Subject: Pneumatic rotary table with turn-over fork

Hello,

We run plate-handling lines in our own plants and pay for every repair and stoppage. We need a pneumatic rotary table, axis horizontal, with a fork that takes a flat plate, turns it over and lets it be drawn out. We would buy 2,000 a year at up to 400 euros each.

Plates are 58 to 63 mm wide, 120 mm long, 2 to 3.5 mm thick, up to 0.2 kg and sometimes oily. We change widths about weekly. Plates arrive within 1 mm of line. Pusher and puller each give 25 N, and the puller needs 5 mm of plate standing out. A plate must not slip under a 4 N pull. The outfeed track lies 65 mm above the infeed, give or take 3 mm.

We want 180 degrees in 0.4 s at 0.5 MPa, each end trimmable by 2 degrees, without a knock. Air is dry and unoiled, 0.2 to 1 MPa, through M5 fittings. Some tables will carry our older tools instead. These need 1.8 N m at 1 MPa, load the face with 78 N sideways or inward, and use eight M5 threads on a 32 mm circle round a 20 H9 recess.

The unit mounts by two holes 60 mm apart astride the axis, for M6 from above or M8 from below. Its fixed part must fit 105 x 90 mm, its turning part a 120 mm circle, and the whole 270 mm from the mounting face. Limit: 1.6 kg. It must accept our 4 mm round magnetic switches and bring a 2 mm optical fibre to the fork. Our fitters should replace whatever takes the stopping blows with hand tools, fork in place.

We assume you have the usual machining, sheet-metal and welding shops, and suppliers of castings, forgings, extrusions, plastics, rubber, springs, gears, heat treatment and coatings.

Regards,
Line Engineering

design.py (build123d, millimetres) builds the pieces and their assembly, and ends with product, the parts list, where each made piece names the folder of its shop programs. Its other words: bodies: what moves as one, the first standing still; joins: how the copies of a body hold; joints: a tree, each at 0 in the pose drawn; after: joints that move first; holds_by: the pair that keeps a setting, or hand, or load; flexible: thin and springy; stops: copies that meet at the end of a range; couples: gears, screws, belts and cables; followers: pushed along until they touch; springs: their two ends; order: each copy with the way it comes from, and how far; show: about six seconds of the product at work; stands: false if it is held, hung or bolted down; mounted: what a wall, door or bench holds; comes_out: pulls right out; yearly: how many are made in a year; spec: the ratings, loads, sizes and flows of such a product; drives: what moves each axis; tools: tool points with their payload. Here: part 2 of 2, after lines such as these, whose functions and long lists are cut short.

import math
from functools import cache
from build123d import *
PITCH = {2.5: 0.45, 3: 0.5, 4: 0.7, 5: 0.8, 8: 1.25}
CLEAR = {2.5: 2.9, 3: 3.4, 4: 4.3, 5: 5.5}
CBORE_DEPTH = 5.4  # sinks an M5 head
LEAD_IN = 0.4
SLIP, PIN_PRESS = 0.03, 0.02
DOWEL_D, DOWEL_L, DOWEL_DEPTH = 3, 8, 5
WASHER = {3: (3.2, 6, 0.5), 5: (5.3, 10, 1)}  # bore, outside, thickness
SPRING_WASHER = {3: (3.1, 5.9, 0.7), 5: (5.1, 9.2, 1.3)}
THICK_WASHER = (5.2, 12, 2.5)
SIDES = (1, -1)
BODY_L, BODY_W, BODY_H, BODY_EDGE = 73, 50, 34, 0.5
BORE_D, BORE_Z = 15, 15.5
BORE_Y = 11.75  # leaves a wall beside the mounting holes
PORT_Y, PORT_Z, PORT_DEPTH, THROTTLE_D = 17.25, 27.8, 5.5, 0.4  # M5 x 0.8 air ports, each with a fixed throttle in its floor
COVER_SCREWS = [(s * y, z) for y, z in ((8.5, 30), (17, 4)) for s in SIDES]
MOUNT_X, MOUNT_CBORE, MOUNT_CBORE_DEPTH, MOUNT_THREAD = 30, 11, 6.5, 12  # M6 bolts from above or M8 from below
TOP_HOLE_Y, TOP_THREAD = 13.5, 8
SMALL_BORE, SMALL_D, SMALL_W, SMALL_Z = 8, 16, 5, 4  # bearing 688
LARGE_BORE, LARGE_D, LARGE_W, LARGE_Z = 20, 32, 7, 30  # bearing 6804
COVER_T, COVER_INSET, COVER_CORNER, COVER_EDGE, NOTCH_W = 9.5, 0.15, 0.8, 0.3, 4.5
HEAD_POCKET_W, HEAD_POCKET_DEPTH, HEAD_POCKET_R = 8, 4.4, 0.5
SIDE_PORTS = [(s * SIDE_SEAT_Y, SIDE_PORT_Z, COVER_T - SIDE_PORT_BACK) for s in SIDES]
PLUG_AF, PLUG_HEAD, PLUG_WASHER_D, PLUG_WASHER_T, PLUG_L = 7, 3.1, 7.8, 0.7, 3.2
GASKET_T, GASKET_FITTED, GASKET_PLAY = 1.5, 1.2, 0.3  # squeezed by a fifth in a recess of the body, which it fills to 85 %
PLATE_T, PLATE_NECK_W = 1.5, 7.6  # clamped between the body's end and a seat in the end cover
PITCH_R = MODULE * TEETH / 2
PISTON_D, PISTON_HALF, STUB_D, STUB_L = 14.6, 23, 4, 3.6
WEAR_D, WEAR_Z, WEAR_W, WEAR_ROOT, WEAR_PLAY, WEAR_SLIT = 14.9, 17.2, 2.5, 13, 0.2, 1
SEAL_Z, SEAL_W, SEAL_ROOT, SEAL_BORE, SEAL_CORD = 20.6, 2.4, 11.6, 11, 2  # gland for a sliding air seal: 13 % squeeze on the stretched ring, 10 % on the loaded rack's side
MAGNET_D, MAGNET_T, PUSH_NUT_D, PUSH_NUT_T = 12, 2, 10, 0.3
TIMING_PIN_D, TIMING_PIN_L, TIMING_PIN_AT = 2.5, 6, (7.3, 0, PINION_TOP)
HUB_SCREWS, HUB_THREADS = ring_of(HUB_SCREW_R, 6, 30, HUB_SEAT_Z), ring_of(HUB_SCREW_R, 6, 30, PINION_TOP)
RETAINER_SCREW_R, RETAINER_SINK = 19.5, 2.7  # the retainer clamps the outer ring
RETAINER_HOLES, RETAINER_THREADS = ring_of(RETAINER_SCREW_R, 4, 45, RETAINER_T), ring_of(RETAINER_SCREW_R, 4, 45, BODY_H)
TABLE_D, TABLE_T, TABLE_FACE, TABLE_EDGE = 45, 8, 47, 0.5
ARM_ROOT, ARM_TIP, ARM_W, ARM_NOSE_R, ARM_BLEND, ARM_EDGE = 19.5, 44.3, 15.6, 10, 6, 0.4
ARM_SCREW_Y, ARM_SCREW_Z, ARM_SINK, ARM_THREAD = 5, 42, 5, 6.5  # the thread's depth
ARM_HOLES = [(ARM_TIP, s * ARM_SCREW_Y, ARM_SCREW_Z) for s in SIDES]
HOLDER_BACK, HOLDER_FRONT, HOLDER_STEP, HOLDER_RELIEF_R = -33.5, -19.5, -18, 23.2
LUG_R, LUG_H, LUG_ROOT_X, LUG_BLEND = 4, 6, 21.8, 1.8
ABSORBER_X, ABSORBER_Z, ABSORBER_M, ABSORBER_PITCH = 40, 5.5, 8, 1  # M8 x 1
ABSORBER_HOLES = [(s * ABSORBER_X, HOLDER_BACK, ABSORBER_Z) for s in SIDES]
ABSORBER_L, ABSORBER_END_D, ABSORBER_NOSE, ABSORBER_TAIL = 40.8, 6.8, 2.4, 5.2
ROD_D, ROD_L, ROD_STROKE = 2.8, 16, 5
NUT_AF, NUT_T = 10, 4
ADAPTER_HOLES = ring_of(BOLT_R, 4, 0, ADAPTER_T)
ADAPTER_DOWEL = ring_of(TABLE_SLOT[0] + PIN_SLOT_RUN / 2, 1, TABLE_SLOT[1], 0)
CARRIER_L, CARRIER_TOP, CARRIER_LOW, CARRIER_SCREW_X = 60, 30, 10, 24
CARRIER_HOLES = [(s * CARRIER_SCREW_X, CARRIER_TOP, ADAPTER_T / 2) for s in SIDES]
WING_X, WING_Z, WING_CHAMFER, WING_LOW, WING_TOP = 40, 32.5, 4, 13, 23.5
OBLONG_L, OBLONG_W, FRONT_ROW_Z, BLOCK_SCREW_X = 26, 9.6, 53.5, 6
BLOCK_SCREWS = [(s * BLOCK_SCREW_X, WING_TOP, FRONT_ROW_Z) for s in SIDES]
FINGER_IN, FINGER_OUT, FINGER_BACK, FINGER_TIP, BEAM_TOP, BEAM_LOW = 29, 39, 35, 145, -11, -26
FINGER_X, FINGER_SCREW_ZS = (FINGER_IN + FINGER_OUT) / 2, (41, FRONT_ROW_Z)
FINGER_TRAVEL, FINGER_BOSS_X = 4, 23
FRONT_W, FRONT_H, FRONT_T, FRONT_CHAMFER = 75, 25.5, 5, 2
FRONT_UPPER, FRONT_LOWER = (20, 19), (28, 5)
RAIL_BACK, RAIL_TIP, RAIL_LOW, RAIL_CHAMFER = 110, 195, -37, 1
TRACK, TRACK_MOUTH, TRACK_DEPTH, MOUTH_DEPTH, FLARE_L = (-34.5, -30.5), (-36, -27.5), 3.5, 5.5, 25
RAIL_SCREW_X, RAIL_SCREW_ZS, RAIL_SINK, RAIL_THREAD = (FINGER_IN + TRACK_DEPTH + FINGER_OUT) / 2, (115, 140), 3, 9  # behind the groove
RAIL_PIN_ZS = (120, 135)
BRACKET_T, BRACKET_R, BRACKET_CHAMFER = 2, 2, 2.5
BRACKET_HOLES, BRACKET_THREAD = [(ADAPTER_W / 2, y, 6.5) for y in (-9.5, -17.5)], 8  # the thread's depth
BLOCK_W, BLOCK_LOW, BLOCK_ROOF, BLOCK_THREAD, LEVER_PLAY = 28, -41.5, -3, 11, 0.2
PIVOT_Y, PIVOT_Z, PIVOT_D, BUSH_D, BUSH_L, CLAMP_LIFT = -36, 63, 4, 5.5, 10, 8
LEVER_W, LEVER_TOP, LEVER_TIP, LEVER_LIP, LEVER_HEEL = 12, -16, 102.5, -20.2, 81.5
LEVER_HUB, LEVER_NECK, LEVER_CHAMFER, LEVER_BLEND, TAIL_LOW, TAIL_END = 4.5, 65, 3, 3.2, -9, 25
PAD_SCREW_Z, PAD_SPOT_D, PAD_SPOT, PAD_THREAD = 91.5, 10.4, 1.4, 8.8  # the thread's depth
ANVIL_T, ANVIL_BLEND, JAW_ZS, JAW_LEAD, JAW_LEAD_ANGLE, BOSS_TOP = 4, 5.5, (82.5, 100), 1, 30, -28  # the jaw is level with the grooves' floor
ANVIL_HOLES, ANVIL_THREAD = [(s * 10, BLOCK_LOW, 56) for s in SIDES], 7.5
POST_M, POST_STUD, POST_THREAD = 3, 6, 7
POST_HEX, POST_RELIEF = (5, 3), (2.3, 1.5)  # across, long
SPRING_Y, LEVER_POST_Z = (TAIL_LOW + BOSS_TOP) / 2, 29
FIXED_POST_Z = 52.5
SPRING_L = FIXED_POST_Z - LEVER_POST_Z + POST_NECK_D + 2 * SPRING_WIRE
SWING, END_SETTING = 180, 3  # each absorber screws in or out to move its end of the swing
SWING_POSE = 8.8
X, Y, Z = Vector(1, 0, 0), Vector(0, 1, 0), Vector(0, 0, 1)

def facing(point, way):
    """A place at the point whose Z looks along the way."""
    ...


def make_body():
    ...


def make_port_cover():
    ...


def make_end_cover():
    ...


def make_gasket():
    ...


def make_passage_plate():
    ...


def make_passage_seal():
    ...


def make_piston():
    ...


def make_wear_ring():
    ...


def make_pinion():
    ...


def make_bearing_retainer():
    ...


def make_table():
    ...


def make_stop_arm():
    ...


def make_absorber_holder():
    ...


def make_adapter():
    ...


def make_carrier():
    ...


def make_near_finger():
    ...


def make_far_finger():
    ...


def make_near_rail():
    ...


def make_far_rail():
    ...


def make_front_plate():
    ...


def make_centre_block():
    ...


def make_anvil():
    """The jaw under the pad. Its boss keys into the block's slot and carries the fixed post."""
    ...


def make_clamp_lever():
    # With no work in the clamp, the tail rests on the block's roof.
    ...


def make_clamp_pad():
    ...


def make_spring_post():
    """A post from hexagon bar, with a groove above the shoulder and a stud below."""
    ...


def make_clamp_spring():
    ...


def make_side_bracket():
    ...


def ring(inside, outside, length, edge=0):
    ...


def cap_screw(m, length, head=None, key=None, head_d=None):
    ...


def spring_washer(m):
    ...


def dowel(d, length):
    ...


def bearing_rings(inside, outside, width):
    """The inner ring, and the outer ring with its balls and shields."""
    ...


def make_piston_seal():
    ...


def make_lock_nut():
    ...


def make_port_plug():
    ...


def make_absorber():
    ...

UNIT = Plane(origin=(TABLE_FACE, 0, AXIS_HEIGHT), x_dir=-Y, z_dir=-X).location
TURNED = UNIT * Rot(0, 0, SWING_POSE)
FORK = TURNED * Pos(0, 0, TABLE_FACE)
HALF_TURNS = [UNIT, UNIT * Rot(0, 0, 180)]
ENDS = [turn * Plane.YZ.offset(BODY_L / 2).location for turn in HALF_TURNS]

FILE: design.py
MM_PER_DEGREE = math.radians(PITCH_R)
PISTONS = [turn * Plane(origin=((SWING / 2 - SWING_POSE) * MM_PER_DEGREE, BORE_Y, BORE_Z), x_dir=-Y, z_dir=X).location for turn in HALF_TURNS]
ABSORBERS = [UNIT * facing((s * ABSORBER_X, -ARM_NOSE_R, BODY_H + ABSORBER_Z), Y) for s in SIDES]
NUT_SEAT = HOLDER_BACK + ARM_NOSE_R
SQUEEZE = (GASKET_T - GASKET_FITTED) / 2
FRONT_FACE = CARRIER_L + FRONT_T
WING_SEATS = [FORK * facing((s * FINGER_X, WING_TOP, z), Y) for s in SIDES for z in FINGER_SCREW_ZS]
FRONT_SEATS = [FORK * Pos(s * x, y, FRONT_FACE) for x, y in (FRONT_LOWER, FRONT_UPPER) for s in SIDES]
BRACKET_SEATS = [FORK * facing(point, X) * Pos(0, 0, BRACKET_T) for point in BRACKET_HOLES]
PAD_SEAT = FORK * facing((0, LEVER_TOP - PAD_SPOT, PAD_SCREW_Z), Y)
WASHER_STACK = Pos(0, 0, THICK_WASHER[2] + SPRING_WASHER[5][2])
SPRING_START = (FIXED_POST_Z + LEVER_POST_Z - SPRING_L) / 2


def at(place, *point):
    return [round(v, 4) for v in (place * Pos(*point)).position]


def way(place, direction):
    return [round(v, 6) for v in (place * Pos(direction)).position - place.position]


def copies(name, *numbers):
    return [f"{name}-{n}" for n in numbers]


def every(name, count):
    return copies(name, *range(1, count + 1))


def put(names, place, direction, travel=30):
    return {"put": [names] if isinstance(names, str) else names, "from": way(place, direction), "travel": travel}


def piston_parts(n):
    return [f"Piston-{n}", f"Magnet-{n}", f"Push nut-{n}", *copies("Wear ring", 2 * n - 1, 2 * n), *copies("Piston seal", 2 * n - 1, 2 * n)]


def piston_steps(n):
    place = PISTONS[n - 1]
    rings = [put(f"{name}-{2 * n - 1 + k}", place, side * Z, 15) for name in ("Wear ring", "Piston seal") for k, side in enumerate(SIDES)]
    return [{"group": f"piston {n}", "steps": [{"put": [f"Piston-{n}"]}, *rings, put(f"Magnet-{n}", place, Z, 10), put(f"Push nut-{n}", place, Z, 10)]},
            put(f"@piston {n}", place, Z, 70)]


def finger_parts(name, n):
    screws = (2 * n - 1, 2 * n)
    return [f"{name} finger-1", f"{name} rail-1", *copies("Rail pin", *screws), *copies("Rail screw", *screws), *copies("Finger screw", *screws),
            f"Front screw-{n}", *copies("Thick washer", *screws, 4 + n), *copies("Spring washer M5", *screws, 4 + n)]


def finger_steps(name, n):
    pins, screws = (copies(part, 2 * n - 1, 2 * n) for part in ("Rail pin", "Rail screw"))
    return [{"group": f"finger {n}", "steps": [{"put": [f"{name} finger-1"]}, *[put(part, FORK, -Y) for part in (pins, f"{name} rail-1", screws)]]},
            put(f"@finger {n}", FORK, -Y, 60)]


if __name__ == "__main__":
    small_inner, small_outer = bearing_rings(SMALL_BORE, SMALL_D, SMALL_W)
    large_inner, large_outer = bearing_rings(LARGE_BORE, LARGE_D, LARGE_W)
    piston, wear_ring, seal, gasket, post = make_piston(), make_wear_ring(), make_piston_seal(), make_gasket(), make_spring_post()
    assembly = Compound(children=[
        UNIT * make_body(),  # Body-1
        ENDS[0] * make_port_cover(),  # Port cover-1
        ENDS[1] * make_end_cover(),  # End cover-1
        *[end * Pos(0, 0, -GASKET_FITTED - SQUEEZE) * gasket for end in ENDS],  # Gasket
        ENDS[1] * make_passage_plate(),  # Passage plate-1
        ENDS[1] * Pos(0, 0, PLATE_T - SQUEEZE) * make_passage_seal(),  # Passage seal-1
        *[end * Pos(*p, COVER_T - HEAD_POCKET_DEPTH) * cap_screw(4, 12) for end in ENDS for p in COVER_SCREWS],  # Cover screw
        *[ENDS[0] * facing(p, s * X) * make_port_plug() for s, p in zip(SIDES, SIDE_PORTS)],  # Port plug
        *[place * piston for place in PISTONS],  # Piston
        *[place * Pos(0, 0, s * WEAR_Z) * wear_ring for place in PISTONS for s in SIDES],  # Wear ring
        *[place * Pos(0, 0, s * SEAL_Z) * seal for place in PISTONS for s in SIDES],  # Piston seal
        *[place * Pos(0, 0, PISTON_HALF) * ring(STUB_D + 0.5, MAGNET_D, MAGNET_T) for place in PISTONS],  # Magnet
        *[place * Pos(0, 0, PISTON_HALF + MAGNET_T) * ring(STUB_D - 0.06, PUSH_NUT_D, PUSH_NUT_T) for place in PISTONS],  # Push nut
        UNIT * Pos(0, 0, SMALL_Z) * small_outer,  # Small bearing outer-1
        TURNED * Pos(0, 0, SMALL_Z) * small_inner,  # Small bearing inner-1
        TURNED * make_pinion(),  # Pinion-1
        UNIT * Pos(0, 0, LARGE_Z) * large_outer,  # Large bearing outer-1
        TURNED * Pos(0, 0, LARGE_Z) * large_inner,  # Large bearing inner-1
        UNIT * Pos(0, 0, BODY_H) * make_bearing_retainer(),  # Bearing retainer-1
        *[UNIT * Pos(p) * Pos(0, 0, BODY_H - RETAINER_SINK) * cap_screw(2.5, 8) for p in RETAINER_HOLES],  # Retainer screw
        TURNED * Pos(TIMING_PIN_AT) * Pos(0, 0, -TIMING_PIN_L / 2) * dowel(TIMING_PIN_D, TIMING_PIN_L),  # Timing pin-1
        TURNED * make_table(),  # Table-1
        *[TURNED * Pos(p) * cap_screw(2.5, 10) for p in HUB_SCREWS],  # Table screw
        TURNED * make_stop_arm(),  # Stop arm-1
        *[TURNED * facing(p, X) * Pos(0, 0, -ARM_SINK) * cap_screw(4, 25) for p in ARM_HOLES],  # Arm screw
        UNIT * Pos(0, 0, BODY_H) * make_absorber_holder(),  # Absorber holder-1
        *[UNIT * Pos(s * MOUNT_X, -TOP_HOLE_Y, BODY_H + LUG_H) * cap_screw(5, 12, head_d=2 * LUG_R) for s in SIDES],  # Holder screw
        *[place * make_absorber() for place in ABSORBERS],  # Absorber
        *[place * Pos(0, 0, ROD_STROKE - ROD_L) * dowel(ROD_D, ROD_L) for place in ABSORBERS],  # Absorber rod
        *[place * Pos(0, 0, NUT_SEAT - NUT_T) * make_lock_nut() for place in ABSORBERS],  # Lock nut
        FORK * make_adapter(),  # Adapter-1
        FORK * Pos(ADAPTER_DOWEL[0]) * Pos(0, 0, DOWEL_DEPTH - DOWEL_L) * dowel(DOWEL_D, DOWEL_L),  # Adapter pin-1
        *[FORK * Pos(p) * Pos(0, 0, -CBORE_DEPTH) * cap_screw(5, 16) for p in ADAPTER_HOLES],  # Adapter screw
        FORK * make_carrier(),  # Carrier-1
        *[FORK * facing(p, Y) * Pos(0, 0, -CBORE_DEPTH) * cap_screw(5, 12) for p in CARRIER_HOLES],  # Carrier screw
        FORK * make_near_finger(),  # Near finger-1
        FORK * make_far_finger(),  # Far finger-1
        FORK * make_near_rail(),  # Near rail-1
        FORK * make_far_rail(),  # Far rail-1
        *[FORK * facing((s * RAIL_SCREW_X, RAIL_LOW + RAIL_SINK, z), -Y) * cap_screw(2.5, 16) for s in SIDES for z in RAIL_SCREW_ZS],  # Rail screw
        *[FORK * facing((s * RAIL_SCREW_X, BEAM_LOW + DOWEL_DEPTH, z), -Y) * dowel(DOWEL_D, DOWEL_L) for s in SIDES for z in RAIL_PIN_ZS],  # Rail pin
        FORK * Pos(0, 0, CARRIER_L) * make_front_plate(),  # Front plate-1
        *[seat * ring(*THICK_WASHER) for seat in WING_SEATS + FRONT_SEATS],  # Thick washer
        *[seat * Pos(0, 0, THICK_WASHER[2]) * spring_washer(5) for seat in WING_SEATS + FRONT_SEATS],  # Spring washer M5
        *[seat * WASHER_STACK * cap_screw(5, 25) for seat in WING_SEATS],  # Finger screw
        *[seat * WASHER_STACK * cap_screw(5, 20) for seat in FRONT_SEATS],  # Front screw
        FORK * make_centre_block(),  # Centre block-1
        *[FORK * facing(p, Y) * cap_screw(5, 20) for p in BLOCK_SCREWS],  # Block screw
        FORK * facing((-BLOCK_W / 2, PIVOT_Y, PIVOT_Z), X) * dowel(PIVOT_D, BLOCK_W),  # Pivot pin-1
        FORK * make_clamp_lever(),  # Clamp lever-1
        FORK * facing((-BUSH_L / 2, PIVOT_Y, PIVOT_Z), X) * ring(PIVOT_D + 2 * SLIP, BUSH_D + SLIP, BUSH_L),  # Pivot bush-1
        FORK * make_clamp_pad(),  # Clamp pad-1
        PAD_SEAT * ring(*WASHER[5]),  # Pad washer-1
        PAD_SEAT * Pos(0, 0, WASHER[5][2]) * spring_washer(5),  # Spring washer M5-9
        PAD_SEAT * Pos(0, 0, WASHER[5][2] + SPRING_WASHER[5][2]) * cap_screw(5, 10, head=1.5, key=3, head_d=9),  # Pad screw-1
        FORK * make_anvil(),  # Anvil-1
        *[FORK * facing(p, -Y) * Pos(0, 0, ANVIL_T) * cap_screw(3, 10) for p in ANVIL_HOLES],  # Anvil screw
        FORK * facing((0, BOSS_TOP, FIXED_POST_Z), Y) * post,  # Fixed post-1
        FORK * facing((0, TAIL_LOW, LEVER_POST_Z), -Y) * post,  # Lever post-1
        FORK * Pos(0, SPRING_Y, SPRING_START) * make_clamp_spring(),  # Clamp spring-1
        FORK * make_side_bracket(),  # Side bracket-1
        *[seat * ring(*WASHER[3]) for seat in BRACKET_SEATS],  # Bracket washer
        *[seat * Pos(0, 0, WASHER[3][2]) * spring_washer(3) for seat in BRACKET_SEATS],  # Spring washer M3
        *[seat * Pos(0, 0, WASHER[3][2] + SPRING_WASHER[3][2]) * cap_screw(3, 10) for seat in BRACKET_SEATS],  # Bracket screw
    ])

ALUMINIUM, SILVER, ZINC = "aluminium 6061-T6", "aluminium", "zinc steel"
ABSORBER_NAME = "hydraulic shock absorber M8 x 1, 5 mm stroke, 0.98 J, with return spring (RB0805 type)"
SWING_RANGE = [-END_SETTING - SWING_POSE, SWING + END_SETTING - SWING_POSE]
SETTING_TURN = 360 * ABSORBER_X * math.sin(math.radians(END_SETTING)) / ABSORBER_PITCH
NUT_OFF = 360 * (ABSORBER_L + NUT_SEAT + LEAD_IN) / ABSORBER_PITCH
WIDEST = {"near end": -SETTING_TURN, "far end": -SETTING_TURN}
RACK_HOME, RACK_OVER = SWING_POSE * MM_PER_DEGREE, (SWING_POSE - SWING) * MM_PER_DEGREE
SLOT_PLAY = (CLEAR[5] - 5) / 2
WIDTH_RANGE = [-SLOT_PLAY, FINGER_TRAVEL + SLOT_PLAY]
RACK_RANGE = [-angle * MM_PER_DEGREE for angle in SWING_RANGE[::-1]]


def thread(male, d, pitch, start, end):
    return [{"male": male, "d": d, "pitch": pitch, "from": list(start), "to": list(end)}]


def post_socket(ys, z):
    return thread(False, POST_M, PITCH[POST_M], *[(0, y, z) for y in ys])


SPRING_POST = {"folder": "spring_post", "material": "free-cutting steel 11SMnPb30", "finish": "blackened steel",
               "threads": thread(True, POST_M, PITCH[POST_M], (0, 0, -POST_RELIEF[1]), (0, 0, -POST_STUD))}

product = {
    "name": "Pneumatic rotary table with turn-over fork",
    "yearly": 2000,
    "pieces": {
        "Body": {"folder": "body", "material": "aluminium 6063-T6", "finish": SILVER},
        "Port cover": {"folder": "port_cover", "material": "aluminium A380", "finish": "#a3a09d paint"},
        "End cover": {"folder": "end_cover", "material": "aluminium A380", "finish": "#a3a09d paint"},
        "Gasket": {"folder": "gasket", "material": "rubber NBR", "finish": "black rubber"},
        "Passage plate": {"folder": "passage_plate", "material": "aluminium 5052-H32", "finish": SILVER},
        "Passage seal": {"folder": "passage_seal", "material": "rubber NBR", "finish": "black rubber"},
        "Piston": {"folder": "piston", "material": "stainless steel 303", "finish": "stainless steel"},
        "Wear ring": {"folder": "wear_ring", "material": "acetal (POM)", "finish": "white plastic", "flexible": True},
        "Pinion": {"folder": "pinion", "material": "alloy steel 42CrMo4", "finish": "steel"},
        "Bearing retainer": {"folder": "bearing_retainer", "material": ALUMINIUM, "finish": SILVER},
        "Table": {"folder": "table", "material": ALUMINIUM, "finish": SILVER},
        "Stop arm": {"folder": "stop_arm", "material": "alloy steel 42CrMo4", "finish": "#a0958e nickel"},
        "Absorber holder": {"folder": "absorber_holder", "material": ALUMINIUM, "finish": SILVER,
                            "threads": [thread(False, ABSORBER_M, ABSORBER_PITCH, (x, y, z), (x, HOLDER_FRONT, z))[0] for x, y, z in ABSORBER_HOLES]},
        "Adapter": {"folder": "adapter", "material": ALUMINIUM, "finish": SILVER},
        "Carrier": {"folder": "carrier", "material": ALUMINIUM, "finish": SILVER},
        "Near finger": {"folder": "near_finger", "material": ALUMINIUM, "finish": SILVER},
        "Far finger": {"folder": "far_finger", "material": ALUMINIUM, "finish": SILVER},
        "Near rail": {"folder": "near_rail", "material": "steel C45", "finish": "chrome"},
        "Far rail": {"folder": "far_rail", "material": "steel C45", "finish": "chrome"},
        "Front plate": {"folder": "front_plate", "material": "mild steel S235", "finish": "#9a877e nickel"},
        "Centre block": {"folder": "centre_block", "material": ALUMINIUM, "finish": SILVER},
        "Clamp lever": {"folder": "clamp_lever", "material": ALUMINIUM, "finish": SILVER, "threads": post_socket((TAIL_LOW, BLOCK_ROOF), LEVER_POST_Z)},
        "Clamp pad": {"folder": "clamp_pad", "material": "steel C45", "finish": "chrome"},
        "Anvil": {"folder": "anvil", "material": "steel C45", "finish": "chrome", "threads": post_socket((BOSS_TOP, BOSS_TOP - POST_THREAD), FIXED_POST_Z)},
        "Fixed post": SPRING_POST,
        "Lever post": SPRING_POST,
        "Clamp spring": {"folder": "clamp_spring", "material": "spring steel", "finish": "steel"},
        "Side bracket": {"folder": "side_bracket", "material": "structural steel S355", "finish": "#c8c8c6 nickel"},
        "Piston seal": {"bought": "ORING 11x2", "material": "rubber NBR"},
        "Magnet": {"bought": "neodymium ring magnet 12 x 4.5 x 2", "finish": "nickel", "grams": 1.5},
        "Push nut": {"bought": "push-on retaining clip for a 4 mm shaft", "finish": "stainless steel", "grams": 0.2},
        "Small bearing outer": {"bought": "BEARING 688"},
        "Small bearing inner": {"bought": "BEARING 688"},
        "Large bearing outer": {"bought": "BEARING 6804"},
        "Large bearing inner": {"bought": "BEARING 6804"},
        "Absorber": {"bought": ABSORBER_NAME, "finish": "#6e6865 steel", "grams": 13,
                     "threads": thread(True, ABSORBER_M, ABSORBER_PITCH, (0, 0, -ABSORBER_NOSE), (0, 0, ABSORBER_TAIL - ABSORBER_L))},
        "Absorber rod": {"bought": ABSORBER_NAME, "finish": "chrome", "grams": 1},
        "Lock nut": {"bought": "hexagon nut M8 x 1, 10 across flats", "finish": ZINC, "grams": 1.2,
                     "threads": thread(False, ABSORBER_M, ABSORBER_PITCH, (0, 0, 0), (0, 0, NUT_T))},
        "Port plug": {"bought": "M5 port plug with bonded sealing washer (M-5P type)", "finish": "nickel", "grams": 1.3,
                      "threads": thread(True, 5, PITCH[5], (0, 0, 0), (0, 0, -PLUG_L))},
        "Pivot bush": {"bought": "wrapped PTFE-lined dry bush 4 x 5.5 x 10", "finish": "bronze", "grams": 0.8},
        "Timing pin": {"bought": "ISO2338 2.5x6"},
        "Adapter pin": {"bought": "ISO2338 3x8"},
        "Rail pin": {"bought": "ISO2338 3x8"},
        "Pivot pin": {"bought": "ISO2338 4x28"},
        "Cover screw": {"bought": "ISO4762 M4x12", "finish": ZINC},
        "Retainer screw": {"bought": "ISO4762 M2.5x8", "finish": ZINC},
        "Table screw": {"bought": "ISO4762 M2.5x10", "finish": ZINC},
        "Arm screw": {"bought": "ISO4762 M4x25", "finish": "#a0958e nickel"},
        "Holder screw": {"bought": "stainless socket screw M5 x 12 with a reduced head of 8", "finish": "stainless steel", "grams": 3,
                         "threads": thread(True, 5, PITCH[5], (0, 0, 0), (0, 0, -12))},  # a full head would stop the arm short of its widest setting
        "Adapter screw": {"bought": "ISO4762 M5x16", "finish": ZINC},
        "Carrier screw": {"bought": "ISO4762 M5x12", "finish": ZINC},
        "Finger screw": {"bought": "ISO4762 M5x25", "finish": ZINC},
        "Front screw": {"bought": "ISO4762 M5x20", "finish": ZINC},
        "Block screw": {"bought": "ISO4762 M5x20", "finish": ZINC},
        "Bracket screw": {"bought": "ISO4762 M3x10", "finish": ZINC},
        "Anvil screw": {"bought": "ISO4762 M3x10", "finish": ZINC},
        "Rail screw": {"bought": "ISO4762 M2.5x16", "finish": ZINC},
        "Pad screw": {"bought": "extra-low-head socket screw M5 x 10, head 9 x 1.5", "finish": ZINC, "grams": 2,
                      "threads": thread(True, 5, PITCH[5], (0, 0, 0), (0, 0, -10))},
        "Pad washer": {"bought": "ISO7089 M5", "finish": ZINC},
        "Bracket washer": {"bought": "small plain washer ISO 7092 M3", "finish": ZINC, "grams": 0.1},
        "Thick washer": {"bought": "thick plain washer 5.2 x 12 x 2.5", "finish": "nickel", "grams": 1.8},
        "Spring washer M5": {"bought": "split lock washer M5, JIS B 1251", "finish": ZINC, "grams": 0.4},
        "Spring washer M3": {"bought": "split lock washer M3, JIS B 1251", "finish": ZINC, "grams": 0.1},
    },
    "bodies": {
        "housing": ["Body-1"],
        "table": ["Pinion-1", "Small bearing inner-1", "Large bearing inner-1", "Timing pin-1", "Table-1", *every("Table screw", 6),
                  "Stop arm-1", *every("Arm screw", 2), "Adapter-1", "Adapter pin-1", *every("Adapter screw", 4),
                  "Carrier-1", *every("Carrier screw", 2), "Front plate-1", *copies("Front screw", 3, 4), *copies("Thick washer", 7, 8),
                  *copies("Spring washer M5", 7, 8), "Centre block-1", *every("Block screw", 2), "Pivot pin-1",
                  "Anvil-1", *every("Anvil screw", 2), "Fixed post-1", "Clamp spring-1",
                  "Side bracket-1", *every("Bracket washer", 2), *every("Spring washer M3", 2), *every("Bracket screw", 2)],
        "upper piston": piston_parts(1),
        "lower piston": piston_parts(2),
        "near stop": ["Absorber-1"],
        "far stop": ["Absorber-2"],
        "near nut": ["Lock nut-1"],
        "far nut": ["Lock nut-2"],
        "near rod": ["Absorber rod-1"],
        "far rod": ["Absorber rod-2"],
        "near finger": finger_parts("Near", 1),
        "far finger": finger_parts("Far", 2),
        "clamp": ["Clamp lever-1", "Pivot bush-1", "Clamp pad-1", "Pad washer-1", "Spring washer M5-9", "Pad screw-1", "Lever post-1"],
    },
    "joins": [
        ["Small bearing outer-1", "Body-1", "press"], ["Large bearing inner-1", "Pinion-1", "press"],
        ["Timing pin-1", "Pinion-1", "press"], ["Adapter pin-1", "Adapter-1", "press"],
        ["Pivot pin-1", "Centre block-1", "press"], ["Pivot bush-1", "Clamp lever-1", "press"],
        *[[f"Rail pin-{n}", f"{name} finger-1", "press"] for n, name in enumerate(("Near", "Near", "Far", "Far"), 1)],
        *[[f"Push nut-{n}", f"Piston-{n}", "press"] for n in (1, 2)],
        *[[f"Wear ring-{n}", f"Piston-{(n + 1) // 2}", "snap"] for n in (1, 2, 3, 4)],
    ],
    "joints": [
        {"name": "swing", "type": "hinge", "on": "housing", "moves": "table", "at": at(UNIT, 0, 0, LARGE_Z), "axis": way(UNIT, Z),
         "range": SWING_RANGE, "after": WIDEST},
        *[{"name": f"{name} rack", "type": "slide", "on": "housing", "moves": f"{name} piston", "at": at(place, 0, 0, 0), "axis": way(place, Z),
           "range": RACK_RANGE, "after": WIDEST} for name, place in zip(("upper", "lower"), PISTONS)],
        *[{"name": f"{name} end", "type": "screw", "on": "housing", "moves": f"{name} stop", "at": at(place, 0, 0, 0), "axis": way(place, Z),
           "pitch": ABSORBER_PITCH, "range": [-SETTING_TURN, SETTING_TURN], "after": {f"{name} lock": -SETTING_TURN},
           "holds_by": [f"Lock nut-{n}", "Absorber holder-1"]} for name, n, place in zip(("near", "far"), (1, 2), ABSORBERS)],
        *[{"name": f"{name} lock", "type": "screw", "on": f"{name} stop", "moves": f"{name} nut", "at": at(place, 0, 0, NUT_SEAT), "axis": way(place, Z),
           "pitch": ABSORBER_PITCH, "range": [-NUT_OFF, 0], "comes_out": True} for name, place in zip(("near", "far"), ABSORBERS)],
        *[{"name": f"{name} absorber", "type": "slide", "on": f"{name} stop", "moves": f"{name} rod", "at": at(place, 0, 0, 0), "axis": way(place, Z),
           "range": [-ROD_STROKE, 0]} for name, place in zip(("near", "far"), ABSORBERS)],
        *[{"name": f"{name} width", "type": "slide", "on": "table", "moves": f"{name} finger", "at": at(FORK, s * FINGER_X, WING_LOW, FRONT_ROW_Z),
           "axis": way(FORK, -s * X), "range": WIDTH_RANGE, "holds_by": [f"{name.title()} finger-1", "Carrier-1"]}
          for name, s in zip(("near", "far"), SIDES)],
        # Work 2 to 3.5 thick lifts the pad 1.3 to 2.8 off its rest. The spring's 21 to 24 N then pinch it with 15 to 19 N,
        # which hold an oiled plate with 5 N; a dry one goes in with about 20 N.
        {"name": "clamp", "type": "hinge", "on": "table", "moves": "clamp", "at": at(FORK, 0, PIVOT_Y, PIVOT_Z), "axis": way(FORK, -X), "range": [0, CLAMP_LIFT]},
    ],
    "stops": [
        *[{"joint": "swing", "at": angle, "between": ["Stop arm-1", f"Absorber-{n}"]} for n, angle in zip((1, 2), SWING_RANGE)],
        *[{"joint": f"{name} width", "at": end, "between": [f"Finger screw-{n}", "Carrier-1"]} for name, n in (("near", 1), ("far", 3)) for end in WIDTH_RANGE],
        *[{"joint": "clamp", "at": end, "between": ["Clamp lever-1", stop]} for end, stop in ((0, "Centre block-1"), (CLAMP_LIFT, "Anvil-1"))],
    ],
    "couples": [{"follows": "swing", "drive": "upper rack", "ratio": -1 / MM_PER_DEGREE, "between": ["Pinion-1", "Piston-1"]},
                {"follows": "lower rack", "drive": "swing", "ratio": -MM_PER_DEGREE, "between": ["Piston-2", "Pinion-1"]}],
    "followers": [{"joint": f"{name} absorber", "between": [f"Absorber rod-{n}", "Stop arm-1"], "toward": 1} for name, n in (("near", 1), ("far", 2))],
    "springs": [{"copy": "Clamp spring-1", "from": ["clamp", at(FORK, 0, SPRING_Y, SPRING_START)], "to": ["table", at(FORK, 0, SPRING_Y, SPRING_START + SPRING_L)]}],
    # Supply: air, 0.2 to 1 MPa at the two M5 end ports, from the host's 5/2 valve through its two meter-out speed
    # controllers, set to 0.2 to 1 s for 90 degrees; nothing on the unit is electric.
    # Each 15 bore gives 88 N at 0.5 MPa, less 9 N for its two greased seals. Both racks turn one pinion of pitch radius 5.6,
    # so the table has 0.89 N m (1.8 at 1 MPa), of which the mesh and the wear rings take 3 %.
    "drives": [{"joint": f"{name} rack", "by": ["Body-1", f"Piston-{n}"], "rated": 80, "peak": 160, "speed": 44, "brake": False}
               for name, n in (("upper", 1), ("lower", 2))],
    "tools": [{"on": "Carrier-1", "at": at(FORK, 0, sum(TRACK) / 2, (RAIL_BACK + RAIL_TIP) / 2), "payload_kg": 0.2}],
    # Retainer screws and table screws are drawn up crosswise to 0.4 N m.
    # Bores, seals, wear rings, racks and the whole pinion go in with lithium soap grease, for life, so the air needs no oil.
    "order": [
        {"put": ["Body-1"]},
        put(["Small bearing outer-1", "Small bearing inner-1"], UNIT, Z, 40),
        *piston_steps(1), *piston_steps(2),  # each is pushed up to a gauge in the far mouth, whose blade clocks it and sets its depth
        {"group": "pinion", "steps": [{"put": ["Pinion-1"]}, put(["Large bearing outer-1", "Large bearing inner-1"], UNIT, Z), put("Timing pin-1", UNIT, Z)]},
        put("@pinion", UNIT, Z, 40),  # clocked by its pin, it slides down a mandrel in the hollow shaft until the large bearing seats
        put("Bearing retainer-1", UNIT, Z), put(every("Retainer screw", 4), UNIT, Z),
        put("Table-1", UNIT, Z), put(every("Table screw", 6), UNIT, Z),
        put("Gasket-1", ENDS[0], Z), put("Port cover-1", ENDS[0], Z), put(every("Cover screw", 4), ENDS[0], Z),
        put("Gasket-2", ENDS[1], Z),
        {"group": "end cover", "steps": [{"put": ["End cover-1"]}, *[put(name, ENDS[1], -Z) for name in ("Passage seal-1", "Passage plate-1")]]},
        put("@end cover", ENDS[1], Z), put(copies("Cover screw", 5, 6, 7, 8), ENDS[1], Z),
        put("Port plug-1", UNIT, Y), put("Port plug-2", UNIT, -Y, 15),
        put("Absorber holder-1", UNIT, Z), put(every("Holder screw", 2), UNIT, Z),
        put("Stop arm-1", TURNED, X), put(every("Arm screw", 2), TURNED, X, 35),
        *[put([f"Absorber-{n}", f"Absorber rod-{n}"], UNIT, -Y, 35) for n in (1, 2)], put(every("Lock nut", 2), UNIT, -Y),
        {"group": "adapter", "steps": [{"put": ["Adapter-1"]}, put("Adapter pin-1", FORK, -Z)]},
        put("@adapter", FORK, Z), put(every("Adapter screw", 4), FORK, Z),
        {"group": "lever", "steps": [{"put": ["Clamp lever-1"]}, put("Pivot bush-1", FORK, X), put("Clamp pad-1", FORK, -Y),
                                     *[put(name, FORK, Y) for name in ("Pad washer-1", "Spring washer M5-9", "Pad screw-1")], put("Lever post-1", FORK, -Y, 40)]},
        {"group": "anvil", "steps": [{"put": ["Anvil-1"]}, put("Fixed post-1", FORK, Y), put("Clamp spring-1", FORK, Y)]},
        # The spring's free hook is drawn over the lever's post once the anvil is screwed on.
        {"group": "clamp", "steps": [{"put": ["Centre block-1"]}, put("@lever", FORK, -Y, 45), put("Pivot pin-1", FORK, X, 35),
                                     put("@anvil", FORK, -Y), put(every("Anvil screw", 2), FORK, -Y)]},
        {"group": "carrier", "steps": [{"put": ["Carrier-1"]}, put("@clamp", FORK, -Y), put(every("Block screw", 2), FORK, Y)]},
        put("@carrier", FORK, Y, 70), put(every("Carrier screw", 2), FORK, Y),
        *finger_steps("Near", 1), *finger_steps("Far", 2),

        put(every("Thick washer", 4), FORK, Y), put(every("Spring washer M5", 4), FORK, Y), put(every("Finger screw", 4), FORK, Y, 35),
        put("Front plate-1", FORK, Y, 40), put(copies("Thick washer", 5, 6, 7, 8), FORK, Z),
        put(copies("Spring washer M5", 5, 6, 7, 8), FORK, Z), put(every("Front screw", 4), FORK, Z),
        put("Side bracket-1", FORK, X), put(every("Bracket washer", 2), FORK, X), put(every("Spring washer M3", 2), FORK, X), put(every("Bracket screw", 2), FORK, X),
    ],
    "show": [
        {"move": {"near width": FINGER_TRAVEL, "far width": FINGER_TRAVEL}, "seconds": 0.6},
        {"move": {"upper rack": RACK_HOME}, "seconds": 0.4},
        {"move": {"clamp": CLAMP_LIFT - 2}, "seconds": 0.4},
        {"move": {"upper rack": RACK_OVER}, "seconds": 1.6},
        {"move": {"clamp": 0}, "seconds": 0.4},
        {"move": {"upper rack": RACK_HOME}, "seconds": 1.6},
        {"move": {"upper rack": 0}, "seconds": 0.4},
        {"move": {"near width": 0, "far width": 0}, "seconds": 0.6},
    ],
    "stands": False,
    "mounted": ["Body-1"],  # behind the host's guard, since the arm closes on its absorber with 45 N
    "spec": {
        "grams": 1380,  # with the fork
        "work": [{"drive": "upper rack", "by": "fluid", "out": "swing", "travel": SWING, "newtons": 850, "rated": 177}],
        "loads": [{"joint": "swing", "newton_metres": 1.8}, {"in": "Body-1", "bar": 10},
                  *[{"on": "Table-1", "newtons": 78, "way": way(UNIT, direction), "at": at(UNIT, 0, 0, TABLE_FACE)} for direction in (-Y, -Z)]],
        "mates": [["Table-1", "PCD 32"], ["Body-1", "holes 60"], ["Port cover-1", "M5"]],
        # Each port feeds, through its throttle, the near end of its own bore and the far end of the other.
        "flows": [{"of": "air", "bar": 10, "bore": clear, "in": at(ENDS[0], s * PORT_Y, PORT_Z, z), "out": at(ENDS[1], s * (BORE_Y + 4), BORE_Z, -2)}
                  for s in SIDES for z, clear in ((COVER_T - 1, THROTTLE_D), (0, 2))],
    },
}
